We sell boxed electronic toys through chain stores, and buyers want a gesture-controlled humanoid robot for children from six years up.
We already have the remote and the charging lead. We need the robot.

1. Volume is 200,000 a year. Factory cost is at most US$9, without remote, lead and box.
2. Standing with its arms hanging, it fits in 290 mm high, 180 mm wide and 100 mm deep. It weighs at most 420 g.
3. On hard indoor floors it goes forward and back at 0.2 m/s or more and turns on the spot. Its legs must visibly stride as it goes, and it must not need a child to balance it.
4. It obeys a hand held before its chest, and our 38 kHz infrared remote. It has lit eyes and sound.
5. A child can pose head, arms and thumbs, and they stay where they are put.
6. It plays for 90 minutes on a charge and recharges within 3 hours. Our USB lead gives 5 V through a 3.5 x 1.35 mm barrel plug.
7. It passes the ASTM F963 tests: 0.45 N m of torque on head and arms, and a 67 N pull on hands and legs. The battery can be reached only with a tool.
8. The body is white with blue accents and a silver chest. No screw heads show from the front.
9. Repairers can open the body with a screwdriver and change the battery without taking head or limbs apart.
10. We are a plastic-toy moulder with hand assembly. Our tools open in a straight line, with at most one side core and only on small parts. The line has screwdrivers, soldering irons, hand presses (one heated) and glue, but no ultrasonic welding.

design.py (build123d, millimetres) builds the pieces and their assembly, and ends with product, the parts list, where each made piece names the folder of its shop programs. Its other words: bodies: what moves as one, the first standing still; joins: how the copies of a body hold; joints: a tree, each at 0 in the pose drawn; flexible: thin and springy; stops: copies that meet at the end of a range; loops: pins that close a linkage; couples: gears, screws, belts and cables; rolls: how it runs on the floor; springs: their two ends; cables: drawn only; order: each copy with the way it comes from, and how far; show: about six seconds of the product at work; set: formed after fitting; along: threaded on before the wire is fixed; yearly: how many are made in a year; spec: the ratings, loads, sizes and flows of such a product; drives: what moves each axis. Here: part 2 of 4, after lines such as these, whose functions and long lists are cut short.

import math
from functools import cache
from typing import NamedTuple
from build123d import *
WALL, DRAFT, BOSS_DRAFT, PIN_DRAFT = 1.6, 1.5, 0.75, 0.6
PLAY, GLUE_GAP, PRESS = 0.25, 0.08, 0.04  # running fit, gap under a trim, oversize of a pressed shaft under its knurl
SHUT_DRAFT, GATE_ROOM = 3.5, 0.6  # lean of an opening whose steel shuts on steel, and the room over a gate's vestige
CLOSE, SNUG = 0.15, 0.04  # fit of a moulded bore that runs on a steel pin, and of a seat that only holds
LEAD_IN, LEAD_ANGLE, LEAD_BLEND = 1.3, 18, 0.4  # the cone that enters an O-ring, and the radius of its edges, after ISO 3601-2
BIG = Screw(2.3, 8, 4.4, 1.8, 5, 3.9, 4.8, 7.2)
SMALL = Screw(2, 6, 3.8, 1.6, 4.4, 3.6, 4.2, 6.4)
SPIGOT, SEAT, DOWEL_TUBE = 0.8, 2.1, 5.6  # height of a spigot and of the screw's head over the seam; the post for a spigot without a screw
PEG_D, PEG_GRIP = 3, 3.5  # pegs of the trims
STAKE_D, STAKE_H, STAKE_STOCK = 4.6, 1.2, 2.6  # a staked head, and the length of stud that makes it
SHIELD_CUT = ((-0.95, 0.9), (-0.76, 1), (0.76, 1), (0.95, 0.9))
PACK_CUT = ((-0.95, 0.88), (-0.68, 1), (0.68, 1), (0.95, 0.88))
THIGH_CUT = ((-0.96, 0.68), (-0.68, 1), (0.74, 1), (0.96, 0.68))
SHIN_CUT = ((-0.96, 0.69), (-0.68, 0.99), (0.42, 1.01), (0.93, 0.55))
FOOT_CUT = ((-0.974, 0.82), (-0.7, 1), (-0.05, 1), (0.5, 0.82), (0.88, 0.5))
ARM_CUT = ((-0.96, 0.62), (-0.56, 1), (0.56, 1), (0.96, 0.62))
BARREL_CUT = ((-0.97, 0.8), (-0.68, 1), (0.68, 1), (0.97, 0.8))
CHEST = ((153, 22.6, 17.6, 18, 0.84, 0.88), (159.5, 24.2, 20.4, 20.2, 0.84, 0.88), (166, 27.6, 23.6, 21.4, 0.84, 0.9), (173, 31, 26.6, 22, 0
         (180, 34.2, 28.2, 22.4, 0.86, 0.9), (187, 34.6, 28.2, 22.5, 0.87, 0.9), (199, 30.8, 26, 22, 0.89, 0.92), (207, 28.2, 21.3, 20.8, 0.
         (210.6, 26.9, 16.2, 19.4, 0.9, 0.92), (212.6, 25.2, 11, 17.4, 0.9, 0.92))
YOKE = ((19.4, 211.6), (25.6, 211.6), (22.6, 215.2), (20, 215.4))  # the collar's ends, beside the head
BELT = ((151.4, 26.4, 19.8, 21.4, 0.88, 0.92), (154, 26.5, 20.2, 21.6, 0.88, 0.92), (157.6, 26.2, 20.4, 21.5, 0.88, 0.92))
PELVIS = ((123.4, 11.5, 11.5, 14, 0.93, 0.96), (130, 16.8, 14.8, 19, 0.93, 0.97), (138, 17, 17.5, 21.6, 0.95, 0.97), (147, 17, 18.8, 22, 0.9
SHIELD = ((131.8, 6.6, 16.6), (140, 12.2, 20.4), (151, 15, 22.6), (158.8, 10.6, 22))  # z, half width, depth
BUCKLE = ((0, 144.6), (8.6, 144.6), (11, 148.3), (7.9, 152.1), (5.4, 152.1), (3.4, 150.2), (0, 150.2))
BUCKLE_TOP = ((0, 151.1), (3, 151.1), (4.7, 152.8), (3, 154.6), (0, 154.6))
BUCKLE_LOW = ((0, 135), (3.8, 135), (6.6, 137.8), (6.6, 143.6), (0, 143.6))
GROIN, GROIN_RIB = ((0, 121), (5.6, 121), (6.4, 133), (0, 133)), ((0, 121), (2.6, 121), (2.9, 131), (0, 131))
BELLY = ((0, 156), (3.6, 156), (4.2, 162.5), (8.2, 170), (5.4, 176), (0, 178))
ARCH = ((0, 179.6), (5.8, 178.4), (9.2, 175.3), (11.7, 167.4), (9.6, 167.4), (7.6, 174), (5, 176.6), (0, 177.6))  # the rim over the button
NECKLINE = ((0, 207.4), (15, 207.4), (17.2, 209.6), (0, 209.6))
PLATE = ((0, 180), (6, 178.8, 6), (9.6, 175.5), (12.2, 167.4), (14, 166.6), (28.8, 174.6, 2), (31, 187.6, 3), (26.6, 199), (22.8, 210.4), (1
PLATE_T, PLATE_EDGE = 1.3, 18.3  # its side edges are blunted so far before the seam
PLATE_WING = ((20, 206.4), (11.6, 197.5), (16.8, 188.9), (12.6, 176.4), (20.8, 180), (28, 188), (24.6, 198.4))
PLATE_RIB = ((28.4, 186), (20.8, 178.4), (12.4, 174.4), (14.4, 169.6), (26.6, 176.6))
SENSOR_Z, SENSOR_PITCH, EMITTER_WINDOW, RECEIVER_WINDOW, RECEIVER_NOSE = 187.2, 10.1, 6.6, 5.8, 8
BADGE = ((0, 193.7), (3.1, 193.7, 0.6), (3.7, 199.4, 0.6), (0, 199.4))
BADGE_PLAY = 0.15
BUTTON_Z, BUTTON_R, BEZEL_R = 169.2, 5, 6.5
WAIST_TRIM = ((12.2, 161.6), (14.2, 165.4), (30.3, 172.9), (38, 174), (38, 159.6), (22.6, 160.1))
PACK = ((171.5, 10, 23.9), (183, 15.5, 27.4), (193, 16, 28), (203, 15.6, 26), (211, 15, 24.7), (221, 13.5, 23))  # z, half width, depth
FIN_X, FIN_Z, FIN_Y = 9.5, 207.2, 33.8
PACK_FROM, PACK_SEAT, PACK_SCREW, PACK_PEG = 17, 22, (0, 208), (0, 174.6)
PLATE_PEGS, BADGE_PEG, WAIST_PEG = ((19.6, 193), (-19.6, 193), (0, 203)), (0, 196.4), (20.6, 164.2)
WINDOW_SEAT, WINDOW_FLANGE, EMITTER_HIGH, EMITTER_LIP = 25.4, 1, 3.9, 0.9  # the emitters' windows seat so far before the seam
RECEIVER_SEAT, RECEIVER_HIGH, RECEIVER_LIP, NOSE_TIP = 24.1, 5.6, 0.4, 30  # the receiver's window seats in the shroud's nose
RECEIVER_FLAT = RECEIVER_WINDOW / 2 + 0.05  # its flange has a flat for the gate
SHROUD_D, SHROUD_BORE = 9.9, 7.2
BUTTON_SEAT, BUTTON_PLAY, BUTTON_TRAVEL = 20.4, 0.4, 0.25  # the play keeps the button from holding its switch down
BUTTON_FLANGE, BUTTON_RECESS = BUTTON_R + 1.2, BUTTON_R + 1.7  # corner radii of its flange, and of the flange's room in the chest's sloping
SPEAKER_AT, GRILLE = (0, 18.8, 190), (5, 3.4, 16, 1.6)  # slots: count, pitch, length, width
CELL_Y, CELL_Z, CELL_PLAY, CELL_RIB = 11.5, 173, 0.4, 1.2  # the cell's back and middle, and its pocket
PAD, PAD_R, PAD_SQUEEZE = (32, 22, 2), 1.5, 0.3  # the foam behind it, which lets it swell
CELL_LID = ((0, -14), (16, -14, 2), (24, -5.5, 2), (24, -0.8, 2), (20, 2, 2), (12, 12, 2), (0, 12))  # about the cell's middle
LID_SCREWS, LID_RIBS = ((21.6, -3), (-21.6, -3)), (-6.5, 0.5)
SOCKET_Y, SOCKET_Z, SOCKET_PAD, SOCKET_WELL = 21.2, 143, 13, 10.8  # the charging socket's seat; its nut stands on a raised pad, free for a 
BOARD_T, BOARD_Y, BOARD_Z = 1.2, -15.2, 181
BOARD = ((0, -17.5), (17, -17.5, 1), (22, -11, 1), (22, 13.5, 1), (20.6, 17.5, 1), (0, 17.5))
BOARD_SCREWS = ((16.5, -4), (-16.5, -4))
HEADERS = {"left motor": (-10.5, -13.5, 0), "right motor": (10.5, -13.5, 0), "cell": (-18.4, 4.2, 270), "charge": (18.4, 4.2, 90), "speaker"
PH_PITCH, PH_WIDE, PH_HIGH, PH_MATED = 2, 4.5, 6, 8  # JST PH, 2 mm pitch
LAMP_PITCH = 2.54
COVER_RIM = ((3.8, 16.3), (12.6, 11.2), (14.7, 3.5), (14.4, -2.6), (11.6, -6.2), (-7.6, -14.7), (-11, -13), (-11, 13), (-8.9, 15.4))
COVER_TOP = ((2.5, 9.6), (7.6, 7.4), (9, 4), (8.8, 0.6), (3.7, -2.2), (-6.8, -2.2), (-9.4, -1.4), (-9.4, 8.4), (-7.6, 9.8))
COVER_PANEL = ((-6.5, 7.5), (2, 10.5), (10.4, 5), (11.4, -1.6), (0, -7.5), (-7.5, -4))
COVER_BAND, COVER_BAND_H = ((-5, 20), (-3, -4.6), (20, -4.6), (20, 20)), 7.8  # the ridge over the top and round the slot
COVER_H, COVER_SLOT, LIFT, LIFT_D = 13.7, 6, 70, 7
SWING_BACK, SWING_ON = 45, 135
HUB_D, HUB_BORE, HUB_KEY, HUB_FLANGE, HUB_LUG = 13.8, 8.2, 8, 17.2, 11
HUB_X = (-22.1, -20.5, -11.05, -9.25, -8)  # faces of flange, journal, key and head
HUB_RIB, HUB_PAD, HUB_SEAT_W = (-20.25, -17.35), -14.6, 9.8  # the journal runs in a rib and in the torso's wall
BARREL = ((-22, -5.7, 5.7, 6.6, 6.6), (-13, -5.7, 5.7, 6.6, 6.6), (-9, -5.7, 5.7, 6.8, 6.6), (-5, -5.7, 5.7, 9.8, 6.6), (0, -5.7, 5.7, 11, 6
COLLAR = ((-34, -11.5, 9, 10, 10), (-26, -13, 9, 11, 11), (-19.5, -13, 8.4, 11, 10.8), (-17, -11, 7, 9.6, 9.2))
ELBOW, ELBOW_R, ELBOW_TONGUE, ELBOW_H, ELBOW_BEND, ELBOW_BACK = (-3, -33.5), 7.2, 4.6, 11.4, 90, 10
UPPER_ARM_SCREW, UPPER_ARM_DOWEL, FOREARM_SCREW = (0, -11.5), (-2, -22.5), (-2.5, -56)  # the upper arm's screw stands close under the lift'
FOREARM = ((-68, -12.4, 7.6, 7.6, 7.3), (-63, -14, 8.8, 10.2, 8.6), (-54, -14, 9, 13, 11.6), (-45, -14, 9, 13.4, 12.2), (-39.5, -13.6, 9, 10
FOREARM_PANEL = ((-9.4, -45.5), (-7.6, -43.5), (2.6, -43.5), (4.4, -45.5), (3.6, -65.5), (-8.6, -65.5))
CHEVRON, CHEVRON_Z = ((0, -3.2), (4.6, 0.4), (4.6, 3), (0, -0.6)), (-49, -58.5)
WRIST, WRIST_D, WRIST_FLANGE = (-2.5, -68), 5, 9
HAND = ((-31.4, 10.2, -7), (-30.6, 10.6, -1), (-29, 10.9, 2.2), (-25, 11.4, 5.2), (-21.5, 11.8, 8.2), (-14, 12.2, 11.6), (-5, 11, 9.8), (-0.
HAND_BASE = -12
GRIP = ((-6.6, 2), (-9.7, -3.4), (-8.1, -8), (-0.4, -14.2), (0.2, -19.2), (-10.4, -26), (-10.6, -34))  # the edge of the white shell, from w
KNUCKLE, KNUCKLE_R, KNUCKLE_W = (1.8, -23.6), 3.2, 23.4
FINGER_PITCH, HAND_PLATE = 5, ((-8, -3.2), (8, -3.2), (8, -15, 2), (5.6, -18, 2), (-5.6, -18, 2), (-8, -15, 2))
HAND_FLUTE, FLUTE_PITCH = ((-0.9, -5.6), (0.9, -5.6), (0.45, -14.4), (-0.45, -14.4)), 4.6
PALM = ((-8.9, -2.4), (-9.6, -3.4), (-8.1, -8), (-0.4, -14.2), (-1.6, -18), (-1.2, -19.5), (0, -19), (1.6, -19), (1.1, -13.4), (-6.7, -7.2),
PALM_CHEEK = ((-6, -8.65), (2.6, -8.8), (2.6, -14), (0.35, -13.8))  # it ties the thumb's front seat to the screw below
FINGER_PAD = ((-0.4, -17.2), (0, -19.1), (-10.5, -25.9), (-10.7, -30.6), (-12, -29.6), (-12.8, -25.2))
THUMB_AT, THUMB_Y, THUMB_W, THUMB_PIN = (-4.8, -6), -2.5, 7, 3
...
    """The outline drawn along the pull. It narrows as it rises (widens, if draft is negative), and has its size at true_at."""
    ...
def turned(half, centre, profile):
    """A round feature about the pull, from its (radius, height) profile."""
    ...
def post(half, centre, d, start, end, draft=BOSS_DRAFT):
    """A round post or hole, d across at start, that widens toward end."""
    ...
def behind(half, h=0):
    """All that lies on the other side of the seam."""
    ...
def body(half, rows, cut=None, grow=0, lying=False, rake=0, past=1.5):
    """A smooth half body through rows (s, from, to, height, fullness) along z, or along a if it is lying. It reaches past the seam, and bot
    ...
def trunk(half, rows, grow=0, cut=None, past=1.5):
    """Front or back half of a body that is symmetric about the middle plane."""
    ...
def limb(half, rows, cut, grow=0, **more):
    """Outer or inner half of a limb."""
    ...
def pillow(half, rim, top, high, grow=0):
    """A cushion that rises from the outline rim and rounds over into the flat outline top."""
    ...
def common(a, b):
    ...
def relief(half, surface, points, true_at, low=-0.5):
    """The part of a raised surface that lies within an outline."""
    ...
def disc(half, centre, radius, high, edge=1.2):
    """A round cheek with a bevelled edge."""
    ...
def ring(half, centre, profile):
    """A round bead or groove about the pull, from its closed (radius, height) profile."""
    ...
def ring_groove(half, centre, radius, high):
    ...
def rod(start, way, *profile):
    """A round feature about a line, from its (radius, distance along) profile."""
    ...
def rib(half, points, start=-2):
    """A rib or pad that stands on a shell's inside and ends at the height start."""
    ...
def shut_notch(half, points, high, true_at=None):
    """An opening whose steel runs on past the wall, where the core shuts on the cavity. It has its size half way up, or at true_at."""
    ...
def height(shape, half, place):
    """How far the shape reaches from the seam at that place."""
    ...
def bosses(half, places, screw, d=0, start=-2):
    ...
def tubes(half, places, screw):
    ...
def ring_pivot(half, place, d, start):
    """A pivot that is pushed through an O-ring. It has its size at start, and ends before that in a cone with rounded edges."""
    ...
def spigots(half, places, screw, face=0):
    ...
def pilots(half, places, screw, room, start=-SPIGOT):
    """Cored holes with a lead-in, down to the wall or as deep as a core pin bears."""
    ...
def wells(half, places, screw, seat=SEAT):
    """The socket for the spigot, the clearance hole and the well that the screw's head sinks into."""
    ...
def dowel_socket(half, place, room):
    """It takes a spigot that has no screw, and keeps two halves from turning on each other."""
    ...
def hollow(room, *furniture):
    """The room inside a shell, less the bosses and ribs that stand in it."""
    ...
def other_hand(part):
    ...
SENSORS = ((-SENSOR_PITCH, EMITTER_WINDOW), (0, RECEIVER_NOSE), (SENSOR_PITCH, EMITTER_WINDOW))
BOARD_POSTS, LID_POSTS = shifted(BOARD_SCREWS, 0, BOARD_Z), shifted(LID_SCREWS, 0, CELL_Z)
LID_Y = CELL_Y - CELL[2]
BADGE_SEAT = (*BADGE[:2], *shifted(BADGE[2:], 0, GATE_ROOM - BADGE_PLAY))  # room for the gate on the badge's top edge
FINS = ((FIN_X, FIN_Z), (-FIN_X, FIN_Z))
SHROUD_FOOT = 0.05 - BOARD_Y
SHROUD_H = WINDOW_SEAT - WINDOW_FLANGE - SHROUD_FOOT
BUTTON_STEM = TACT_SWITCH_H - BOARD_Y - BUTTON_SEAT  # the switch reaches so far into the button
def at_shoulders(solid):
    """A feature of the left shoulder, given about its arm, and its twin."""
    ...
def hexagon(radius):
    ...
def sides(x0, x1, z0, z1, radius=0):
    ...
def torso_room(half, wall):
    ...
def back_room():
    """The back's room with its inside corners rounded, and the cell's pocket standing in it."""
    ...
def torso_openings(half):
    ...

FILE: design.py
def torso_skin(half):
    with BuildPart() as skin:
        for rows, past in ((CHEST, 1.5), (BELT, 2), (PELVIS, 2.5)):
            add(trunk(half, rows, past=past))
        add([stack(half, points, (-1, 0), (7, 0.3), (10, 1)) for points in (YOKE, flipped(YOKE))])
        if half == FRONT:
            add(trunk(half, SHIELD, 0, SHIELD_CUT, 3))
            for points, proud in ((BUCKLE, 0.8), (BUCKLE_TOP, 0.8), (BUCKLE_LOW, 0.6)):
                add(relief(half, trunk(half, SHIELD, proud, SHIELD_CUT), whole(points), 21, 14))
            for points, proud in ((GROIN, 0.6), (GROIN_RIB, 1)):
                add(relief(half, trunk(half, PELVIS, proud), whole(points), 13))
            for points, proud in ((whole(BELLY), 0.7), (hexagon(BEZEL_R), 1.2), (whole(ARCH), 1.7)):
                add(relief(half, trunk(half, CHEST, proud), points, 25, 14))
            add(relief(half, trunk(half, CHEST, 1), whole(NECKLINE), 18, 6))
        add(behind(half), mode=Mode.SUBTRACT)
    return skin.part


def torso_ribs(half):
    """Both bearings of each shoulder, and the seats of the hip shaft."""
    shoulders = [solid for x0, x1 in (HUB_RIB, (HUB_PAD, 0)) for solid in at_shoulders(rib(half, oblong(x0, x1, -HUB_SEAT_W, HUB_SEAT_W)))]
    low, high = (HIP[1] - 4, HIP[1] + 2.8) if half == FRONT else (HIP[1] - 2.4, ROCKER_PEG[1] - 1)
    return [*shoulders, *(rib(half, points) for points in sides(*HIP_SEAT, low, high))]


def make_torso_front():
    room = torso_room(FRONT, WALL)
    tongues = [prism(FRONT, points, (TIE_D + SNUG) / 2 - TIE_TOP[0], 20, -0.5, -10) for points in sides(HIP_SEAT[0] + 0.3, HIP_SEAT[1] - 0.1, TIE_TOP[1] - 1.8, TIE_TOP[1] + 1.8)]
    pads = [rib(FRONT, oblong(-SENSOR_PITCH - 6.1, SENSOR_PITCH + 6.1, SENSOR_Z - 6.1, SENSOR_Z + 6.1, 5.5), WINDOW_SEAT - 2), rib(FRONT, hexagon(BUTTON_R + 1.8), BUTTON_SEAT + BUTTON_PLAY),
            post(FRONT, (0, ROCKER_Z), BIG.tube, 0.2 - ROCKER_Y[0], FAR / 2), post(FRONT, (0, ROCKER_Z), BIG.boss, -ROCKER_POST, FAR / 2),
            rib(FRONT, oblong(-2, 2, PELVIS[0][0], TORSO_SCREWS[-1][1])), *(post(FRONT, place, PEG_D + 2.6, pad, FAR / 2) for place, pad in stake_pads())]
    with BuildPart() as shell:
        add(torso_skin(FRONT))
        add(hollow(room, *torso_ribs(FRONT), *bosses(FRONT, TORSO_SCREWS, BIG), *bosses(FRONT, BOARD_POSTS, SMALL, start=-BOARD_Y), *pads, *tongues), mode=Mode.SUBTRACT)
        add(spigots(FRONT, TORSO_SCREWS, BIG) + [common(tongue, behind(FRONT)) for tongue in tongues])
        add(pilots(FRONT, TORSO_SCREWS, BIG, room) + pilots(FRONT, BOARD_POSTS, SMALL, room, -BOARD_Y) + pilots(FRONT, ((0, ROCKER_Z),), BIG, room, -ROCKER_POST), mode=Mode.SUBTRACT)
        add(prism(FRONT, oblong(-SENSOR_PITCH - 5, SENSOR_PITCH + 5, SENSOR_Z - 5, SENSOR_Z + 5, 4.9), WINDOW_SEAT - 3, WINDOW_SEAT, 1, WINDOW_SEAT), mode=Mode.SUBTRACT)
        add(prism(FRONT, hexagon(BUTTON_RECESS), BUTTON_SEAT - 2, BUTTON_SEAT + BUTTON_PLAY, true_at=BUTTON_SEAT), mode=Mode.SUBTRACT)
        add(torso_openings(FRONT), mode=Mode.SUBTRACT)
    return shell.part


def cell_pocket():
    """Walls on all four sides of the cell, and the ribs that its pad lies on."""
    x, z, t, bed = CELL[0] / 2 + CELL_PLAY, CELL[1] / 2 + CELL_PLAY, CELL_RIB, CELL_Y + PAD[2] * (1 - PAD_SQUEEZE)
    side = shifted(((x, -5.6, t / 3), (x + t, -5.6, t / 3), (x + t, z + t, 1.5 * t), (x - 4.2, z + t, t / 3), (x - 4.2, z, t / 3), (x, z, t / 2)), 0, CELL_Z)
    walls = (side, flipped(side), *sides(5.5, 15, CELL_Z - z - t, CELL_Z - z, t / 3))
    a = PAD[0] / 2 - 0.2
    cradle = shifted(whole(((0, -1.6), (a, -1.6, 1.5 * t), (a, 9, t / 3), (a - t, 9, t / 3), (a - t, t - 1.6, t / 2), (0, t - 1.6))), 0, CELL_Z)
    return [*(rib(BACK, points, LID_Y) for points in walls), rib(BACK, cradle, bed), rib(BACK, oblong(-a, a, CELL_Z - 9, CELL_Z - 9 + t, t / 3), bed)]


def make_torso_back():
    room, lean = back_room(), math.sin(math.radians(SWING_BACK))
    near, far = (HUB_FLANGE / 2 + 0.3) * lean, (HUB_LUG + 0.5) * lean
    stops = [solid for s in (1, -1) for solid in at_shoulders(common(prism(INNER, ((near, s * near), (far, s * far), (22, s * (far + 0.2)), (22, s * (near - 0.2))), -HUB_RING_X, 1 - HUB_X[0], 0), rib(BACK, oblong(HUB_X[0], 0, -9, 9))))]
    seats = [post(BACK, SPEAKER_AT[::2], SPEAKER_D + 2.8, SPEAKER_AT[1] - 1.8, FAR / 2), *bosses(BACK, (PACK_SCREW,), SMALL, start=PACK_SEAT - SMALL.length - 0.8),
             post(BACK, (0, SOCKET_Z), SOCKET_PAD, SOCKET_Y - DC_PANEL_SOCKET_PANEL, FAR / 2)]
    caps = [prism(BACK, points, 0.1 - HIP_D / 2, 0.6, -1) for points in sides(HIP_SEAT[0] + 0.1, HIP_SEAT[1] + 0.7, HIP[1] + HIP_D / 2 + SNUG, ROCKER_PEG[1] - 1.3)]  # they reach over the hip shaft
    with BuildPart() as shell:
        add(torso_skin(BACK))
        add(hollow(room, *torso_ribs(BACK), *stops, *tubes(BACK, TORSO_SCREWS, BIG), *bosses(BACK, LID_POSTS, SMALL, start=LID_Y), *seats), mode=Mode.SUBTRACT)
        add(wells(BACK, TORSO_SCREWS, BIG) + pilots(BACK, LID_POSTS, SMALL, trunk(BACK, CHEST, -WALL), LID_Y), mode=Mode.SUBTRACT)
        add([post(BACK, SPEAKER_AT[::2], SPEAKER_D + 0.2, SPEAKER_AT[1], 15), post(BACK, (0, SOCKET_Z), SOCKET_WELL, SOCKET_Y, 24, 5)], mode=Mode.SUBTRACT)
        add(torso_openings(BACK), mode=Mode.SUBTRACT)
        add(caps)
    return shell.part


def trim_pegs(half, places, surface, grip=PEG_GRIP):
    """Locating pegs with a lead-in, which reach so far under the surface."""
    r, tips = PEG_D / 2 - GLUE_GAP, [height(surface, half, place) - grip for place in places]
    return [turned(half, place, ((r - 0.3, tip), (r, tip + 0.4), (r, FAR))) for place, tip in zip(places, tips)]


def stake_pads():
    """Each stud of the breastplate, and the height of the pad that its head is formed on."""
    return [(place, round(height(trunk(FRONT, CHEST), FRONT, place), 1) - 2 * WALL) for place in PLATE_PEGS]


def studs(staked):
    r, rim, high = PEG_D / 2 - GLUE_GAP, STAKE_D / 2, STAKE_H
    if staked:
        return [turned(FRONT, place, ((rim - 0.8, pad - high), (rim, pad - high / 3), (rim, pad), (r, pad), (r, FAR))) for place, pad in stake_pads()]
    return [turned(FRONT, place, ((r - 0.2, pad - STAKE_STOCK), (r - 0.05, pad - STAKE_STOCK + 0.3), (r, pad), (r, FAR))) for place, pad in stake_pads()]


def plate_openings():
    return [*(post(FRONT, (x, SENSOR_Z), d + 0.25, 26, 32, 2) for x, d in SENSORS), post(FRONT, BADGE_PEG, PEG_D + 0.2, 24, 32, 0)]


def plate_edges():
    return [prism(FRONT, points, 0, PLATE_EDGE, SHUT_DRAFT, PLATE_EDGE - 5) for points in sides(PLATE[7][0] - 1.6, FAR, PLATE[4][1], PLATE[7][1] + 1)]


def make_breastplate(staked=True):
    """It is moulded with straight studs, which are heat-staked inside the chest."""
    def raised(proud):
        return trunk(FRONT, CHEST, PLATE_T + proud)

    with BuildPart() as plate:
        add(relief(FRONT, raised(0), whole(PLATE), 22, 2))
        for points, proud in ((PLATE_WING, 0.8), (PLATE_RIB, 0.5)):
            add([relief(FRONT, raised(proud), side, 25, 8) for side in (points, flipped(points))])
        add(relief(FRONT, raised(0.5), inset(whole(BADGE_SEAT), -1.2), 28, 20))
        add(hollow(prism(FRONT, inset(whole(BADGE_SEAT), -BADGE_PLAY), 20, 32, -DRAFT, 28), raised(-0.1)), mode=Mode.SUBTRACT)
        add(common(raised(0.5), post(FRONT, (0, SENSOR_Z), RECEIVER_NOSE + 2.4, 32, 20, 3)))
        add(hollow(trunk(FRONT, CHEST, GLUE_GAP), *studs(staked)), mode=Mode.SUBTRACT)
        add([*plate_openings(), *plate_edges()], mode=Mode.SUBTRACT)
    return plate.part


def make_badge():
    with BuildPart() as badge:
        add(relief(FRONT, trunk(FRONT, CHEST, PLATE_T + 1.1), whole(BADGE), 28, 20))
        add(hollow(trunk(FRONT, CHEST, PLATE_T), *trim_pegs(FRONT, (BADGE_PEG,), trunk(FRONT, CHEST), 2.2)), mode=Mode.SUBTRACT)
    return badge.part


@cache
def waist_trim(half):
    with BuildPart() as trim:
        add(relief(half, trunk(half, CHEST, 1.25), WAIST_TRIM, 14))
        add([behind(half), hollow(trunk(half, CHEST, GLUE_GAP), *trim_pegs(half, (WAIST_PEG,), trunk(half, CHEST)))], mode=Mode.SUBTRACT)
    return trim.part


def make_left_waist_front():
    return waist_trim(FRONT)


def make_left_waist_back():
    return waist_trim(BACK)


def make_right_waist_front():
    return other_hand(waist_trim(FRONT))


def make_right_waist_back():
    return other_hand(waist_trim(BACK))


def grille():
    count, pitch, long, wide = GRILLE
    return [prism(BACK, oblong(-long / 2, long / 2, z - wide / 2, z + wide / 2, wide / 2 - 0.1), 24, 30, 1, 27) for z in (SPEAKER_AT[2] + (k - count // 2) * pitch for k in range(count))]


def make_backpack():
    """It covers the speaker, rises behind the head as a collar, and carries two fins whose upper edges are level"""
    torso = trunk(BACK, CHEST, GLUE_GAP)
    room = trunk(BACK, PACK, -WALL, PACK_CUT)
    pegs = trim_pegs(BACK, (PACK_PEG,), trunk(BACK, CHEST), 2.2)
    with BuildPart() as pack:
        add(trunk(BACK, PACK, 0, PACK_CUT))
        for x, z in FINS:
            add(Solid.make_loft([outline(BACK, oblong(x - w, x + w, z + low, z + high, w - 0.2), y) for y, w, low, high in ((20, 2.2, -5.6, 3.5), (FIN_Y - 1, 1.8, -0.8, 3.2), (FIN_Y, 1, 0.1, 2.4))], ruled=True))
        add(hollow(room, *bosses(BACK, (PACK_SCREW,), SMALL, SMALL.tube, PACK_FROM), post(BACK, PACK_PEG, PEG_D + 2, PACK_FROM, FAR / 2)), mode=Mode.SUBTRACT)
        add([behind(BACK, PACK_FROM), hollow(torso, *pegs)], mode=Mode.SUBTRACT)
        add([*grille(), post(BACK, PACK_SCREW, SMALL.well, PACK_SEAT, FAR / 2), post(BACK, PACK_SCREW, SMALL.d + 0.2, PACK_FROM, PACK_SEAT + 1, 0)], mode=Mode.SUBTRACT)
    return pack.part


def sensor_window(d, high, lip):
    """A cap that passes infrared light, with a flange that keeps it in."""
    r = d / 2
    with BuildPart() as window:
        with BuildSketch(Plane.XZ):
            with BuildLine():
                Polyline((r - 0.1, high - 0.5), (r, 0), (r + lip, 0), (r + lip, -WINDOW_FLANGE), (r - 1.05, -WINDOW_FLANGE), (r - 1.15, high - 1.3), (0, high - 1.2), (0, high))
                TangentArc((0, high), (r - 0.1, high - 0.5), tangent=(1, 0))
            make_face()
        revolve(axis=Axis.Z)
    return window.part


def make_emitter_window():
    return sensor_window(EMITTER_WINDOW, EMITTER_HIGH, EMITTER_LIP)


def make_receiver_window():
    with BuildPart() as window:
        add(sensor_window(RECEIVER_WINDOW, RECEIVER_HIGH, RECEIVER_LIP))
        split(bisect_by=Plane.YZ.offset(RECEIVER_FLAT), keep=Keep.BOTTOM)
    return window.part


def make_sensor_shroud():
    """Three black tubes. The middle one runs on through chest and breastplate with the receiver's window inside it, so that only light from in front reaches the receiver."""
    collar, seat, tip = (h - SHROUD_FOOT for h in (WINDOW_SEAT - 0.1, RECEIVER_SEAT, NOSE_TIP))
    nose, lens, room = RECEIVER_NOSE / 2, RECEIVER_WINDOW / 2, RECEIVER_FLAT + GATE_ROOM
    with BuildPart() as shroud:
        with BuildSketch():
            Rectangle(2 * SENSOR_PITCH, 5)
        extrude(amount=SHROUD_H, taper=1)
        with BuildSketch():
            with GridLocations(2 * SENSOR_PITCH, 0, 2, 1):
                Circle(SHROUD_D / 2)
        extrude(amount=SHROUD_H, taper=1)
        add(rod((0, 0, 0), Z, (SHROUD_D / 2, 0), (SHROUD_D / 2 - collar * slope(1), collar), (nose, collar), (nose - 0.06, tip)))
        with BuildSketch():
            with GridLocations(2 * SENSOR_PITCH, 0, 2, 1):
                Circle(SHROUD_BORE / 2)
        extrude(amount=SHROUD_H, taper=1.5, mode=Mode.SUBTRACT)
        add(rod((0, 0, 0), Z, (room + seat * slope(PIN_DRAFT), 0), (room, seat), (lens + 0.08, seat), (lens, tip)), mode=Mode.SUBTRACT)
    return shroud.part


def make_power_button():
    with BuildPart() as button:
        with BuildSketch():
            RegularPolygon(BUTTON_FLANGE, 6)
        extrude(amount=-1)
        with BuildSketch():
            RegularPolygon(BUTTON_R + 0.05, 6)
        extrude(amount=BUTTON_STEM + 1.3, taper=1)
        chamfer(button.faces().sort_by(Axis.Z)[-1].edges(), 0.5)
        with BuildSketch(Plane.XY.offset(-1)):
            Circle(3.1)
        extrude(amount=BUTTON_STEM + 1, taper=1.5, mode=Mode.SUBTRACT)
    return button.part


def make_cell_pad():
    with BuildPart() as pad:
        with BuildSketch():
            RectangleRounded(*PAD[:2], PAD_R)
        extrude(amount=PAD[2])
    return pad.part


def make_cell_lid():
    """It shuts the cell's pocket, and leaves the corner free where the leads come out."""
    with BuildPart() as lid:
        add(Face(outline(FRONT, whole(CELL_LID), 0)).rotate(Axis.X, -90))
        extrude(amount=WALL, dir=Z)
        with BuildSketch(Plane.XY.offset(WALL)):
            with Locations(*((0, y) for y in LID_RIBS)):
                SlotOverall(CELL[0], CELL_RIB)
        extrude(amount=WALL, taper=DRAFT)
        with Locations(*LID_SCREWS):
            Hole(SMALL.d / 2 + 0.1)
    return lid.part


def header_pins(name):
    x, y, turn = HEADERS[name]
    count = 3 if name == "eyes" else 2
    return [polar((x, y), (k - (count - 1) / 2) * PH_PITCH, turn) for k in range(count)]


def lamp_pins(x, count):
    return [(x + (k - (count - 1) / 2) * LAMP_PITCH / (count - 1) ** 0.4, SENSOR_Z - BOARD_Z) for k in range(count)]


def make_main_board():
    with BuildPart() as board:
        add(Face(outline(FRONT, whole(BOARD), 0)).rotate(Axis.X, -90))
        extrude(amount=BOARD_T, dir=Z)
        with Locations(*BOARD_SCREWS):
            Hole(1.1)
        with Locations(*(pin for name in HEADERS for pin in header_pins(name))):
            Hole(0.375)
        with Locations(*(pin for x, _ in SENSORS for pin in lamp_pins(x, 2 if x else 3))):
            Hole(0.45)
        with Locations((0, BUTTON_Z - BOARD_Z)), GridLocations(TACT_SWITCH_PX, TACT_SWITCH_PY, 2, 2):
            Hole(0.55)
    return board.part


# ---- Arm
def cover_openings(half):
    """The slot whose ends stop the arm's lift, and the socket that the cover's screw draws shut on the hub's key."""
    neck = BARREL[0][3] + 0.1
    heel = polar((0, 0), neck, LIFT)
    slot = ((-neck, -FAR / 2), (-neck, 0), heel, polar(heel, FAR / 2, LIFT - 90), (FAR / 2, -FAR / 2))
    key = tuple(polar((0, 0), HUB_KEY, 90 * k) for k in range(4))
    return [stack(half, slot, (-2.5, 0.06 - (COVER_SLOT + 0.5) * slope(SHUT_DRAFT)), (COVER_SLOT - 2, 0.06), (COVER_SLOT, 1.1)), prism(OUTER, key, HUB_X[2] - 1, HUB_X[3] + 1, 0)]


def cover_room(half, wall):
    with BuildPart() as room:
        add(pillow(half, COVER_RIM, COVER_TOP, COVER_H, -wall))
        add(cover_openings(half))
    return room.part


@cache
def shoulder_cover(half):
    """Half of the pauldron. Its boss is the pivot on which the arm lifts."""
    room = cover_room(half, WALL)
    with BuildPart() as shell:
        add(pillow(half, COVER_RIM, COVER_TOP, COVER_H))
        add(relief(half, pillow(half, COVER_RIM, COVER_TOP, COVER_H, 0.5), COVER_PANEL, 12, 6))
        add(common(pillow(half, COVER_RIM, COVER_TOP, COVER_H, 0.6), prism(half, COVER_BAND, -0.5, COVER_BAND_H)))
        add(behind(half), mode=Mode.SUBTRACT)
        if half == FRONT:
            add(hollow(room, ring_pivot(half, (0, 0), LIFT_D, LEAD_IN)), mode=Mode.SUBTRACT)
            add(spigots(half, ((0, 0),), SMALL))
            add(pilots(half, ((0, 0),), SMALL, room), mode=Mode.SUBTRACT)
        else:
            add(hollow(room, *bosses(half, ((0, 0),), SMALL, LIFT_D)), mode=Mode.SUBTRACT)
            add(wells(half, ((0, 0),), SMALL), mode=Mode.SUBTRACT)
    return shell.part


def make_left_shoulder_front():
    return shoulder_cover(FRONT)


def make_left_shoulder_back():
    return shoulder_cover(BACK)


def make_right_shoulder_front():
    return other_hand(shoulder_cover(FRONT))


def make_right_shoulder_back():
    return other_hand(shoulder_cover(BACK))


def make_shoulder_hub():
    """A spool: its square key and head sit in the cover, its journal in the torso, and the sector on its flange ends the swing."""
    foot, flange, journal, key, head = HUB_X
    with BuildPart() as hub:
        with BuildSketch(Plane.XY):
            Polygon((foot - 0.1, 0), (foot, HUB_FLANGE / 2), (flange - 0.05, HUB_FLANGE / 2), (flange, HUB_D / 2), (journal - 0.05, HUB_D / 2), (journal, 0), align=None)
            with Locations((HUB_RING_X, HUB_RING.shaft / 2)):
                Rectangle(HUB_RING.groove, HUB_RING.cord, align=(Align.CENTER, Align.MIN), mode=Mode.SUBTRACT)
            Polygon((key, 0), (key + 0.1, HUB_KEY + 1.3), (head - 0.1, HUB_KEY + 1.3), (head, 0), align=None)
        revolve(axis=Axis.X)
        with BuildSketch(Plane.YZ.offset(journal - 0.08)):
            RegularPolygon(HUB_KEY, 4)
        extrude(amount=key - journal + 0.4)
        with BuildSketch(Plane.YZ.offset(foot + 0.08)):
            Circle(HUB_LUG)
            Rectangle(HUB_LUG + 1, HUB_LUG + 1, align=Align.MAX, mode=Mode.INTERSECT)
        extrude(amount=flange - foot - 0.2)
        add(hub_bore(), mode=Mode.SUBTRACT)
    return hub.part


def hub_bore(shank=3):
    return rod((0, 0, 0), X, (HUB_BORE / 2, HUB_X[0] - shank), (HUB_BORE / 2, HUB_X[0] - 1), (HUB_BORE / 2 - 0.3, HUB_X[4] + 1))


def elbow_sector(half, first, last, grow):
    """What lies between two rays from the elbow, in degrees from straight back. These faces end the elbow's bend."""
    return prism(half, inset((ELBOW, polar(ELBOW, FAR, first), polar(ELBOW, FAR, (first + last) / 2), polar(ELBOW, FAR, last)), 0.05 - grow), -2.2, 20, 1)


def collar(half, grow):
    return common(limb(half, COLLAR, ARM_CUT, grow, past=2), elbow_sector(half, ELBOW_BACK / 2, 180 - ELBOW_BEND / 2, grow))


def upper_arm_room(half, wall):
    with BuildPart() as room:
        add(collar(half, -wall))
        add(post(half, ELBOW, 2 * (ELBOW_R + 0.3 + wall), -3, FAR / 2, 1), mode=Mode.SUBTRACT)
        add(limb(half, BARREL, BARREL_CUT, -wall))
        if half == OUTER:  # the elbow ring's pocket
            add(post(half, ELBOW, ELBOW_RING.seat + 2 * (WALL - wall), ELBOW_RING.groove + WALL - wall, -1))
    return room.part

def upper_arm_openings(half):
    """The bore for the cover's boss with its ring's groove, and the elbow's bore."""
    r, groove = (LIFT_D + PLAY) / 2 + COVER_SLOT * slope(BOSS_DRAFT), LIFT_RING.seat / 2 - LIFT_RING_Y * slope(BOSS_DRAFT)
    first, last = LIFT_RING_Y - LIFT_RING.groove / 2, LIFT_RING_Y + LIFT_RING.groove / 2
    return [rod((0, 0, 0), Y, (r, -COVER_SLOT - 1), (r, first), (groove, first), (groove, last), (r, last), (r, COVER_SLOT + 1)), post(half, ELBOW, SMALL.tube + PLAY, 0, ELBOW_TONGUE + 1)]


@cache
def upper_arm(half):
    """Barrel, neck, collar and the elbow's tongue."""
    room = hollow(upper_arm_room(half, WALL), rib(half, oblong(-COVER_SLOT, LIFT_RING_Y + LIFT_RING.groove / 2 + 0.9, -LIFT_RING.seat / 2 - 1.2, FAR / 4)))
    with BuildPart() as shell:
        add(collar(half, 0))
        add(post(half, ELBOW, 2 * ELBOW_R + 0.5, ELBOW_TONGUE - 0.1, FAR / 2, 1), mode=Mode.SUBTRACT)
        add(limb(half, BARREL, BARREL_CUT))
        add(disc(half, ELBOW, ELBOW_R - 0.2, ELBOW_TONGUE, 0.3))
        add(behind(half), mode=Mode.SUBTRACT)
        if half == OUTER:
            add(hollow(room, *bosses(half, (UPPER_ARM_SCREW, UPPER_ARM_DOWEL), SMALL)), mode=Mode.SUBTRACT)
            add(spigots(half, (UPPER_ARM_SCREW, UPPER_ARM_DOWEL), SMALL))
            add(pilots(half, (UPPER_ARM_SCREW, UPPER_ARM_DOWEL), SMALL, room), mode=Mode.SUBTRACT)
        else:
            add(hollow(room, *tubes(half, (UPPER_ARM_SCREW,), SMALL), *bosses(half, (UPPER_ARM_DOWEL,), SMALL, DOWEL_TUBE)), mode=Mode.SUBTRACT)
            add([*wells(half, (UPPER_ARM_SCREW,), SMALL), dowel_socket(half, UPPER_ARM_DOWEL, room)], mode=Mode.SUBTRACT)
        add(upper_arm_openings(half), mode=Mode.SUBTRACT)
    return shell.part


def make_left_upper_arm_outer():
    return upper_arm(OUTER)


def make_left_upper_arm_inner():
    return upper_arm(INNER)


def make_right_upper_arm_outer():
    return other_hand(upper_arm(OUTER))


def make_right_upper_arm_inner():
    return other_hand(upper_arm(INNER))


def gauntlet(half, grow):
    return common(limb(half, FOREARM, ARM_CUT, grow), elbow_sector(half, 180 + ELBOW_BEND / 2, 360 - ELBOW_BACK / 2, grow))


def forearm_room(half, wall):
    with BuildPart() as room:
        add(gauntlet(half, -wall))
        add(disc(half, ELBOW, ELBOW_R - wall, ELBOW_H - wall - 0.2, 0.5))
        add(post(half, ELBOW, 2 * ELBOW_R + 0.2, ELBOW_TONGUE + 0.2, -2.6, SHUT_DRAFT))
        add(rod((0, *WRIST), Z, (WRIST_RING.seat / 2, -1), (WRIST_RING.seat / 2, 3)))
    return room.part


@cache
def forearm(half):
    """The gauntlet, with the elbow's round cheek and its pivot. The outer half's pivot reaches past the seam by its lead-in, so that the ring sits on its full size."""
    room, elbow, cuff = forearm_room(half, WALL), (ELBOW,), (FOREARM_SCREW,)
    with BuildPart() as shell:
        add(gauntlet(half, 0))
        if half == OUTER:
            add(relief(half, limb(half, FOREARM, ARM_CUT, 0.5), FOREARM_PANEL, 12, 6))
            add([relief(half, limb(half, FOREARM, ARM_CUT, 1), shifted((*CHEVRON, *flipped(CHEVRON[1:3])), WRIST[0], z), 12, 6) for z in CHEVRON_Z])
        add(disc(half, ELBOW, ELBOW_R, ELBOW_H, 0.9))
        add([behind(half), ring_groove(half, ELBOW, 4.2, ELBOW_H + 0.1)], mode=Mode.SUBTRACT)
        if half == OUTER:
            add(hollow(room, *bosses(half, cuff, SMALL)), mode=Mode.SUBTRACT)
            add(common(ring_pivot(half, ELBOW, SMALL.tube, 0), behind(half, ELBOW_H - WALL)))
            add(spigots(half, elbow, SMALL, -LEAD_IN) + spigots(half, cuff, SMALL))
            add(pilots(half, elbow, SMALL, room, -LEAD_IN - SPIGOT) + pilots(half, cuff, SMALL, room), mode=Mode.SUBTRACT)
        else:
            add(hollow(room, *bosses(half, elbow, SMALL, SMALL.tube + 2 * LEAD_IN * slope(BOSS_DRAFT), LEAD_IN), *tubes(half, cuff, SMALL)), mode=Mode.SUBTRACT)
            add(wells(half, elbow, SMALL, SEAT + LEAD_IN) + wells(half, cuff, SMALL), mode=Mode.SUBTRACT)
    return shell.part


def make_left_forearm_outer():
    return forearm(OUTER)


def make_left_forearm_inner():
    return forearm(INNER)


def make_right_forearm_outer():
    return other_hand(forearm(OUTER))


def make_right_forearm_inner():
    return other_hand(forearm(INNER))


THUMB_ROOM = THUMB_W / 2 + THUMB_RING.gap  # from the middle of the thumb to either rib
THUMB_RIBS = tuple((THUMB_Y + s * (THUMB_ROOM + 0.75), 0.75) for s in (1, -1))


def hand_body(grow=0):
    return Pos(HAND_BASE, 0, 0) * body(OUTER, tuple((z, -w, w, x - HAND_BASE) for z, w, x in HAND), BARREL_CUT, grow)


def grip():
    return prism(BACK, (*GRIP, (-FAR / 2, GRIP[-1][1]), (-FAR / 2, GRIP[0][1])), -FAR / 3, FAR / 3, 0)


def thumb_seat():
    r = THUMB_PIN / 2 + 0.1
    return rod((THUMB_AT[0], THUMB_Y, THUMB_AT[1]), Y, (r, -THUMB_ROOM - 1.7), (r, THUMB_ROOM + 1.7))


@cache
def make_left_hand():
    """The white back of the hand, with four fingers, the wrist's peg and half of the thumb's seats."""
    x, z = THUMB_AT
    stop = z + THUMB[-1][1] * math.cos(math.radians(THUMB_OPEN)) - THUMB[-1][0] * math.sin(math.radians(THUMB_OPEN)) - 0.05
    (rear, t), (front, _), ((beside, _), face) = *THUMB_RIBS, PALM_SCREWS[1]
    seats = [*(rib(OUTER, oblong(y - t, y + t, z - 2.45, 0), x) for y in (rear, front)), rib(OUTER, oblong(rear, beside, z - 1.2, z + 1.2), face + 0.2),
             rib(OUTER, oblong(rear - t, rear + t, stop - 1.3, z), x + 2.6), rib(OUTER, oblong(front + t + 0.4, rear, stop - 1.3, stop), x + 2.6)]
    flutes = [prism(OUTER, shifted(HAND_FLUTE, k * FLUTE_PITCH, 0), 6, 16, -5, 11.5) for k in (-1, 0, 1)]
    knuckle = rod((KNUCKLE[0], 0, KNUCKLE[1]), Y, (KNUCKLE_R - 0.8, -KNUCKLE_W / 2), (KNUCKLE_R, 1 - KNUCKLE_W / 2), (KNUCKLE_R, KNUCKLE_W / 2 - 1), (KNUCKLE_R - 0.8, KNUCKLE_W / 2))
    with BuildPart() as hand:
        add(hand_body())
        add(hollow(relief(OUTER, hand_body(0.6), HAND_PLATE, 10, 4), *flutes))
        add(relief(OUTER, hand_body(0.5), oblong(-9.6, 9.6, KNUCKLE[1] + 0.6, KNUCKLE[1] + 3), 7, 2))
        for y in (FINGER_PITCH * (k - 1.5) for k in range(4)):
            add(relief(OUTER, hand_body(0.5), oblong(y - 2, y + 2, -FAR / 1.5, KNUCKLE[1] - 1.2), -4, HAND_BASE))
        add(knuckle)
        add(prism(OUTER, oblong(-KNUCKLE_W / 2 - 0.05, KNUCKLE_W / 2 + 0.05, KNUCKLE[1] - KNUCKLE_R - 0.05, KNUCKLE[1] + KNUCKLE_R + 0.05, 1.2), HAND_BASE, KNUCKLE[0], 1, KNUCKLE[0]))  # the knuckle runs on to the rim
        add(prism(INNER, oblong(-WRIST_D / 2 - 0.3, WRIST_D / 2 + 0.3, -1.5, -0.15), 0, -HAND_BASE))
        add(rod((0, 0, 0), Z, (WRIST_D / 2, -1.5), (WRIST_D / 2, WALL + 0.25), (WRIST_FLANGE / 2, WALL + 0.35), (WRIST_FLANGE / 2, WALL + 2), (0, WALL + 2.2)))
        add(grip(), mode=Mode.SUBTRACT)
        add(hollow(hand_body(-WALL), *seats, *(post(OUTER, place, SMALL.boss, joint, FAR / 2) for place, joint in PALM_SCREWS)), mode=Mode.SUBTRACT)
        add([thumb_seat(), *(hole for place, joint in PALM_SCREWS for hole in pilots(OUTER, (place,), SMALL, hand_body(0.4 - WALL), joint))], mode=Mode.SUBTRACT)
    return hand.part


def make_right_hand():
    return other_hand(make_left_hand())


def palm_window():
    return prism(OUTER, oblong(THUMB_Y - THUMB_ROOM, THUMB_Y + THUMB_ROOM, THUMB_AT[1] - 5.4, 1), -FAR / 4, 0, 0)


def palm_wells(grow=0, draft=1):
    """The room for the screws' heads. The lower one is open toward the hand's side."""
    r, ((y, z), joint) = SMALL.well / 2 + grow, PALM_SCREWS[0]
    (upper, face), floor = PALM_SCREWS[1], grow - PALM_SEAT
    return [prism(OUTER, oblong(y - 3 * r, y + r, z - r, z + r, r - 0.1), -FAR / 4, joint + floor, draft, joint + floor), post(OUTER, upper, 2 * r, face + floor, -FAR / 4, 1)]


@cache
def make_left_palm():
    """The blue lining of palm and fingers, with the other half of the thumb's seats. One screw stands beside the rear seat, one under the front seat's cheek."""
    (x, z), ((rear, t), (front, _)), ((below, joint), (upper, face)) = THUMB_AT, THUMB_RIBS, PALM_SCREWS
    pad = prism(BACK, FINGER_PAD, -FAR / 4, FAR / 4, 0)
    gaps = [prism(INNER, oblong(y - 0.4, y + 0.4, -FAR, KNUCKLE[1] + 2), 0, FAR / 4, -DRAFT) for y in (-FINGER_PITCH, 0, FINGER_PITCH)]
    with BuildPart() as palm:
        add(prism(BACK, PALM, -FAR / 4, FAR / 4, 0))
        add([prism(BACK, ((x, z + 3.1), (x - 3.6, z + 3.1), (x - 2.6, z - 1.6), (x, z - 3.6)), y0, y1, 0) for y0, y1 in ((-FAR / 5, front + t), (rear - t, FAR / 5))])
        add(common(prism(BACK, PALM_CHEEK, -FAR / 4, 0, 0), prism(OUTER, oblong(front - t - 0.5, front + t - 0.05, -FAR / 2, 0), -7, 5, BOSS_DRAFT, -7)))
        add([post(OUTER, below, SMALL.tube, joint, -0.3, 1), post(OUTER, upper, 5, face, x - 1, 1)])
        add(hand_body(-WALL - 0.2), mode=Mode.INTERSECT)
        add(common(pad, prism(INNER, oblong(-10.4, 10.4, -FAR, 0), -1, FAR / 4)))
        add([hollow(gap, Pos(0.4, 0, 0) * pad) for gap in gaps], mode=Mode.SUBTRACT)
        add([palm_window(), thumb_seat(), *palm_wells()], mode=Mode.SUBTRACT)
        add([post(OUTER, place, SMALL.d + 0.2, face + 1, face - 2 * PALM_SEAT, 0) for place, face in PALM_SCREWS], mode=Mode.SUBTRACT)
    return palm.part


def make_right_palm():
    return other_hand(make_left_palm())


def make_palm_cap():
    """It hides a screw's head in the palm, and is glued into the well."""
    r, high = SMALL.well / 2 - 0.05, PALM_CAP[1]
    with BuildPart() as cap:
        add(rod((0, 0, 0), Z, (r - 0.2, 0), (r, 0.2), (r - 0.02, high - 0.2), (r - 0.2, high)))
    return cap.part


def make_thumb():
    """Its heel, behind the pivot, ends its opening. A ring presses on either end of its collar."""
    edge, end, r, collar = THUMB_W / 2, THUMB_ROOM + 1.5, THUMB_PIN / 2, THUMB_PIN / 2 + 0.9
    with BuildPart() as thumb:
        add(stack(BACK, THUMB, (-edge, 0.5), (0.6 - edge, 0.07), (0, 0), (edge - 0.6, 0.07), (edge, 0.5)))
        add(rod((0, 0, 0), Y, (r - 0.25, -end), (r, 0.25 - end), (r, -edge), (collar, -edge), (collar, edge), (r, edge), (r, end - 0.25), (r - 0.25, end)))
        add([rod((x, 0, z), Y, (1.1, -edge - 0.1), (0.7, 0), (1.1, edge + 0.1)) for x, z in THUMB_CREASES], mode=Mode.SUBTRACT)
    return thumb.part


# ---- Leg
def from_seam(half, z, x):
    """The height in that half at which a plane x of the leg lies."""
    return (x - LEG_LEAN * z) * half.side


def thigh_room(half, wall):
    with BuildPart() as room:
        add(limb(half, THIGH, THIGH_CUT, -wall))
        add(post(half, KNEE, 2 * (KNEE_R + 0.4 + wall), KNEE_TONGUE - wall - 0.2, FAR / 2, 1), mode=Mode.SUBTRACT)
        add(disc(half, KNEE, KNEE_R - 0.3 - wall, KNEE_TONGUE - wall, 0.3))
        add([shut_notch(half, oblong(KNEE[0] + 5.5, FAR / 3, KNEE[1] - 9, KNEE[1] + 19), TIE_SLOT), shut_notch(half, oblong(TIE_TOP[0] + 1, FAR / 2, TIE_TOP[1] - 7, TIE_TOP[1] + 7), TIE_SLOT)])  # slots behind the link
        add(shut_notch(half, oblong(KNEE[0] - 6.5, KNEE[0] + 0.5, KNEE[1] - 13, KNEE[1] - 5.5), 2.5))  # the leads' way
    return room.part


def stride_arc(width, more, x, deep):
    """A band along the way that the tie shaft takes in the thigh, from the plane x of the robot."""
    with BuildPart() as band:
        with BuildSketch(Plane.YZ.offset(x - LEG_X)):
            SlotArc(Edge.make_three_point_arc(*(polar(HIP, TIE_REACH, TIE_ANGLE + turn) for turn in (-STRIDE_BACK - more, 0, STRIDE_ON + more))), width)
        extrude(amount=deep, taper=-BOSS_DRAFT)
    return band.part


def at_hip(half, x):
    """The height in that half, at the hip, of the plane x of the robot."""
    return from_seam(half, HIP[1], x - LEG_X)


def hip_recess(grow, start, draft):
    """Under the trim lies the hip shaft's head or its clip."""
    (wide, slide), (y, z) = HIP_RECESS, HIP
    r = wide / 2 + grow
    return Pos(start - LEG_X, 0, 0) * prism(OUTER, oblong(y - r, y + r, z - slide - r, z + r, r - 0.1), 0, FAR / 4, -draft)


def spring_lug():
    """The spring's legs rest on its two sides. The tie shaft lifts one of them off, whichever way the leg swings."""
    def edge(reach, side):
        across = (SPRING_R - SPRING_WIRE / 2) / math.cos(math.radians(SPRING_TOE)) - reach * slope(SPRING_TOE)
        return polar(polar(HIP, reach, TIE_ANGLE), side * across, TIE_ANGLE + 90)

    near, far = SPRING_LUG
    return Pos(SPRING_X - LEG_X, 0, 0) * prism(INNER, (edge(near, 1), edge(far, 1), edge(far, -1), edge(near, -1)), -1.4, FAR / 4, -BOSS_DRAFT)


def thigh_openings(half):
    r = (HIP_D + CLOSE) / 2
    mouth = at_hip(half, HIP_COLLAR if half == LEG_INNER else HIP_SPAN / 2 - 0.1)
    seam, land = at_hip(half, SPRING_X + 1.4), mouth - HIP_LAND
    wide = r + (land - seam) * slope(PIN_DRAFT)
    found = [post(half, KNEE, BIG.tube + PLAY - 0.05, 0, KNEE_TONGUE + 1), turned(half, HIP, ((wide + 0.35, seam - 0.05), (wide, seam + 0.3), (r, land), (r, mouth - 0.3), (r + 0.35, mouth + 0.05)))]
    if half == LEG_INNER:  # the slot's ends stop the stride
        return found + [stride_arc(TIE_D + 0.2, -0.4, SPRING_X + 1, -7), prism(half, oblong(*THIGH_LEADS, 0.5), 2, 10, 1, 6)]
    return found + [hip_recess(0, HIP_SPAN / 2 - 0.1, DRAFT), *(post(half, place, PEG_D, 18, 8, 0) for place in THIGH_PEGS)]


@cache
def thigh(half):
    """Both halves bear on the hip shaft. The inner one takes spring and fork pin, and a rib in the outer one faces the tie shaft's end over the whole stride."""
    room, seam, posts = thigh_room(half, WALL), at_hip(half, SPRING_X + 1.4), (*THIGH_SCREWS, THIGH_DOWEL)
    with BuildPart() as shell:
        add(limb(half, THIGH, THIGH_CUT))
        add(post(half, KNEE, 2 * KNEE_R + 0.8, KNEE_TONGUE - 0.1, FAR / 2, 1), mode=Mode.SUBTRACT)
        add(disc(half, KNEE, KNEE_R - 0.3, KNEE_TONGUE, 0.5))
        add(behind(half), mode=Mode.SUBTRACT)
        if half == LEG_INNER:
            add(post(half, HIP, HIP_BOSS, at_hip(half, HIP_COLLAR), 5.5, 10))
            add(hollow(room, *tubes(half, THIGH_SCREWS, SMALL), *bosses(half, posts[2:], SMALL, DOWEL_TUBE), post(half, HIP, HIP_BOSS, seam, FAR / 2), spring_lug(), post(half, ROCKER_PEG, 2 * LEG_PIN, -2, FAR / 2, DRAFT)), mode=Mode.SUBTRACT)
            r, face = (LEG_PIN - PRESS) / 2, height(limb(half, THIGH, THIGH_CUT), half, ROCKER_PEG)
            add([*wells(half, THIGH_SCREWS, SMALL), dowel_socket(half, THIGH_DOWEL, room), turned(half, ROCKER_PEG, ((r, -1), (r, face - 0.4), (r + 0.6, face + 0.8)))], mode=Mode.SUBTRACT)
        else:
            add(hollow(room, *bosses(half, posts, SMALL), hip_recess(1.4, HIP_SPAN / 2 - 0.1 - WALL, BOSS_DRAFT), stride_arc(1.3, 5, TIE_SHAFT_L / 2 + 0.3, 9)), mode=Mode.SUBTRACT)
            add([*spigots(half, posts, SMALL), post(half, HIP, 2 * SPRING_R + 0.2, seam, at_hip(half, HIP_SPAN / 2 - 0.5))])
            add(pilots(half, posts, SMALL, room), mode=Mode.SUBTRACT)
        add(thigh_openings(half), mode=Mode.SUBTRACT)
    return shell.part


def make_left_thigh_outer():
    return thigh(LEG_OUTER)


def make_left_thigh_inner():
    return thigh(LEG_INNER)


def make_right_thigh_outer():
    return other_hand(thigh(LEG_OUTER))


def make_right_thigh_inner():
    return other_hand(thigh(LEG_INNER))


@cache
def make_left_thigh_trim():
    """Two pegs locate it on the thigh, and glue holds it."""
    half = LEG_OUTER
    pegs = trim_pegs(half, THIGH_PEGS, limb(half, THIGH, THIGH_CUT))
    marks = [prism(half, (polar(place, 5, 215), polar(place, 5, 200), polar(place, 5, 35), polar(place, 5, 20)), 12, 22, -8, 17) for place in TRIM_GROOVES] + [post(half, TRIM_DIMPLE, 2.4, 10, 20, 5)]
    with BuildPart() as trim:
        add(common(limb(half, THIGH, THIGH_CUT, TRIM_T), prism(half, THIGH_TRIM, 5, 22, 10, 14.5)))
        add(hollow(Part(marks), limb(half, THIGH, THIGH_CUT, TRIM_T - 0.6)), mode=Mode.SUBTRACT)
        add(hollow(limb(half, THIGH, THIGH_CUT, GLUE_GAP), *pegs), mode=Mode.SUBTRACT)
    return trim.part


def make_right_thigh_trim():
    return other_hand(make_left_thigh_trim())


def foot(half, grow=0):
    return limb(half, FOOT, FOOT_CUT, grow, lying=True, rake=HEEL_RAKE, past=2.5)


@cache
def shin_room(half, wall):
    guard = ((TIE_FOOT[0] - 6, CALF_GUARD[0][1] + 2), (CALF_GUARD[1][0] - 2.4, CALF_GUARD[0][1] + 2), (CALF_GUARD[2][0] - 1.8, CALF_GUARD[2][1]), (CALF_GUARD[3][0] - 2, CALF_GUARD[3][1] + 3), (TIE_FOOT[0] - 6, CALF_GUARD[3][1] + 3))
    chords = [(y, math.sqrt(r ** 2 - (r - 4) ** 2) + 0.7) for y, r in (IDLE_AXLE, DRIVEN_AXLE)]
    with BuildPart() as room:
        add(foot(half, -wall))
        add(limb(half, SHIN, SHIN_CUT, -wall))
        add(stack(half, inset(INSTEP, wall), (-1.2, 0), (INSTEP_H - 2.4 - wall / 2, 0.3), (INSTEP_H - wall, 1.4)))
        add([disc(half, ANKLE, ANKLE_R - wall - 0.2, ANKLE_H - wall - 0.2, 1.4), disc(half, KNEE, KNEE_R - wall, KNEE_H - wall - 0.2, 0.6)])
        add(post(half, KNEE, 2 * KNEE_R + 0.2, KNEE_TONGUE + PLAY, -2.6, SHUT_DRAFT))
        add(shut_notch(half, guard, 9))
        add([shut_notch(half, oblong(y - chord, y + chord, 0, 7), WHEEL_W / 2 + 1.2) for y, chord in chords])
    return room.part


@cache
def shin_skin(half):
    with BuildPart() as skin:
        add(foot(half))
        add(relief(half, foot(half, 0.45), FOOT_BAND, 22))
        add(limb(half, SHIN, SHIN_CUT))
        add([stack(half, INSTEP, (-1, 0), (INSTEP_H - 2.4, 0.3), (INSTEP_H, 2)), stack(half, CALF_GUARD, (-1, 0), (9.7, 0.3), (11, 1))])
        add([disc(half, ANKLE, ANKLE_R, ANKLE_H, 1.8), disc(half, KNEE, KNEE_R, KNEE_H)])
        add([ring_groove(half, ANKLE, 6.6, ANKLE_H), ring_groove(half, KNEE, 5.2, KNEE_H), behind(half)], mode=Mode.SUBTRACT)
    return skin.part


def wheel_well(half):
    """The room that the fitted tyre runs in. It hollows the heel's wall from inside."""
    r, side = WHEEL_D / 2 + TYRE_GROWTH + TYRE_ROOM, from_seam(half, DRIVEN_AXLE[1], half.side * (WHEEL_W / 2 + TYRE_ROOM))
    return ring(half, DRIVEN_AXLE, ((RIM_D / 2, -2), (r + (side + 2) * slope(PIN_DRAFT), -2), (r, side), (RIM_D / 2, side)))


def shin(half, geared):
    """Shin and foot in one: the knee's cheek and pivot, and the seats of the tie link's pin, the wheels and the drive. In the half without the gears, the axle's boss stands right beside the wheel."""
    def plane(place, x):
        return from_seam(half, place[1], half.side * x)

    room, link = shin_room(half, WALL), half.side * TIE_X
    rear, tail = DC_MOTOR_BODY + DC_MOTOR_REAR[1] + 0.15 - MOTOR_X, DC_MOTOR_TAIL + 0.5 - MOTOR_X
    far = AXLE_L - AXLE_STUB + 0.2
    journal = (MOUNT_X, far) if geared else (WHEEL_W / 2 + TIP_ROOM, AXLE_STUB + TIP_ROOM)
    # place, bore, the boss's diameter, the x of its face and of the bore's floor
    seats = [(DRIVEN_AXLE, AXLE_D + 0.2, AXLE_D + 2.8, *journal), (IDLE_AXLE, AXLE_D + SNUG, AXLE_D + 2.8, WHEEL_W / 2 + PLAY, IDLER_PIN_L / 2 + 0.2),
             (TIE_FOOT, LEG_PIN + SNUG, LEG_PIN + 2.6, link + TIE_T / 2 + 0.2, link + LINK_PIN_L / 2 + 0.2), (MOTOR_AT, DC_MOTOR_SHAFT + 2, DC_MOTOR_SHAFT + 5.4, rear, tail),
             *((mount, 2.7, 5.3, MOUNT_X, MOUNT_X + 2.7) for mount in CASE_MOUNTS)]
    pads = [post(half, place, boss, plane(place, face), FAR / 2) for place, _, boss, face, _ in seats]
    pads.append(rib(half, oblong(IDLE_AXLE[0] - 1.7, IDLE_AXLE[0] + 1.7, 0, IDLE_AXLE[1]), WHEEL_W / 2 + 1.3))  # the idler's bosses stand on the sole
    if not geared:
        pads.append(rib(half, oblong(DRIVEN_AXLE[0] - AXLE_RIB / 2, DRIVEN_AXLE[0] + AXLE_RIB / 2, 0, DRIVEN_AXLE[1]), WHEEL_W / 2 + 1.5))
    with BuildPart() as shell:
        add(shin_skin(half))
        if half == LEG_OUTER:
            add(hollow(room, *pads, *tubes(half, SHIN_SCREWS[:1], BIG), *bosses(half, SHIN_SCREWS[1:], BIG)), mode=Mode.SUBTRACT)
            add(spigots(half, SHIN_SCREWS, BIG))
            add(pilots(half, SHIN_SCREWS, BIG, room), mode=Mode.SUBTRACT)
        else:
            add(hollow(room, *pads, *tubes(half, SHIN_SCREWS, BIG)), mode=Mode.SUBTRACT)
            add(wells(half, SHIN_SCREWS, BIG), mode=Mode.SUBTRACT)
        add(wheel_well(half), mode=Mode.SUBTRACT)
        for place, d, _, face, floor in seats:
            mouth = plane(place, face)
            add(turned(half, place, ((d / 2 + 0.35, mouth - 0.05), (d / 2, mouth + 0.3), (d / 2, plane(place, floor)))), mode=Mode.SUBTRACT)
        add(post(half, IDLE_AXLE, 1.4, MOUNT_X + 1, IDLER_PIN_L / 2 - 1, PIN_DRAFT), mode=Mode.SUBTRACT)  # cored on behind the pin
        if not geared:
            add(post(half, DRIVEN_AXLE, AXLE_CORE, plane(DRIVEN_AXLE, far), AXLE_STUB - 1, PIN_DRAFT), mode=Mode.SUBTRACT)
    return shell.part


def make_left_shin_outer():
    return shin(LEG_OUTER, geared=True)


def make_left_shin_inner():
    return shin(LEG_INNER, geared=False)


def make_right_shin_outer():
    return other_hand(shin(LEG_OUTER, geared=False))


def make_right_shin_inner():
    return other_hand(shin(LEG_INNER, geared=True))


def make_tie_link():
    """A bar of I section, bowed so that it stays inside the thigh. Both eyes have a funnel."""
    path = shifted((TIE_TOP, *TIE_BOW, TIE_FOOT), -TIE_TOP[0], -TIE_TOP[1])
    eyes = ((path[0], TIE_D), (path[-1], LEG_PIN))

    def bar(width):
        with BuildSketch() as plan:
            for a, b in zip(path, path[1:]):
                SlotCenterPoint(((a[0] + b[0]) / 2, (a[1] + b[1]) / 2), b, width)
        return plan.sketch

    with BuildPart() as link:
        extrude(bar(TIE_W), TIE_T / 2, both=True)
        for s in (1, -1):
            with BuildSketch(Plane.XY.offset(s * TIE_WEB / 2)):
                add(bar(TIE_W - 2 * TIE_RIM))
                with Locations(path[0], path[-1]):
                    Circle(TIE_W / 2 + 0.4, mode=Mode.SUBTRACT)
            extrude(amount=s * TIE_T, mode=Mode.SUBTRACT)
        add([Pos(place) * bore(d + CLOSE, -TIE_T / 2, TIE_T / 2, 0.7) for place, d in eyes], mode=Mode.SUBTRACT)
    return link.part


def make_rocker():
    """A see-saw in the pelvis, kept on its post by a screw. Its forks take a pin of each thigh, so that the legs swing against each other."""
    (face, back), (wide, high), drop = ROCKER_Y, ROCKER_PRONG, ROCKER_PEG[1] - ROCKER_Z
    mouth = (LEG_PIN + CLOSE) / 2

    def prong(x, low):
        levels = (*((y, (y - ROCKER_PEG[0]) * slope(PIN_DRAFT)) for y in (back - 0.5, ROCKER_TIPS[0])), (ROCKER_TIPS[1], 0.9))
        return Solid.make_loft([outline(BACK, oblong(x - wide / 2 + less, x + wide / 2 - less, low + less, low + high - less, wide / 2 - 0.1 - less), y) for y, less in levels], ruled=True)

    with BuildPart() as rocker:
        with BuildSketch(Plane.XZ.offset(-back)):
            with Locations((0, drop - 2)):
                Rectangle(2 * ROCKER_ARM, mouth + high + 1, align=(Align.CENTER, Align.MIN))
            with Locations((ROCKER_ARM, drop), (-ROCKER_ARM, drop)):
                SlotOverall(2 * (mouth + high) + 0.2, wide + 0.3, rotation=90)
        extrude(amount=back - face)
        add(post(BACK, (0, 0), BIG.boss + 2.6, ROCKER_POST - 0.2, face))
        add([prong(x, drop + low) for x in (ROCKER_ARM, -ROCKER_ARM) for low in (mouth, -mouth - high)])
        add(post(BACK, (0, 0), BIG.boss + CLOSE, ROCKER_POST, face - 1), mode=Mode.SUBTRACT)
    return rocker.part


def hip_profile():
    """The hip shaft as headed, before its groove is rolled."""
    r, head, tail, end = HIP_D / 2, HIP_HEAD_D / 2, CLIP_SHAFT / 2, HIP_SPAN + HIP_TAIL
    return (0, -HIP_HEAD_H), (head - 0.3, -HIP_HEAD_H), (head, 0.3 - HIP_HEAD_H), (head, 0), (r, 0), (r, HIP_SPAN - 1.1), (tail, HIP_SPAN - 0.2), (tail, end - 0.3), (tail - 0.3, end), (0, end)
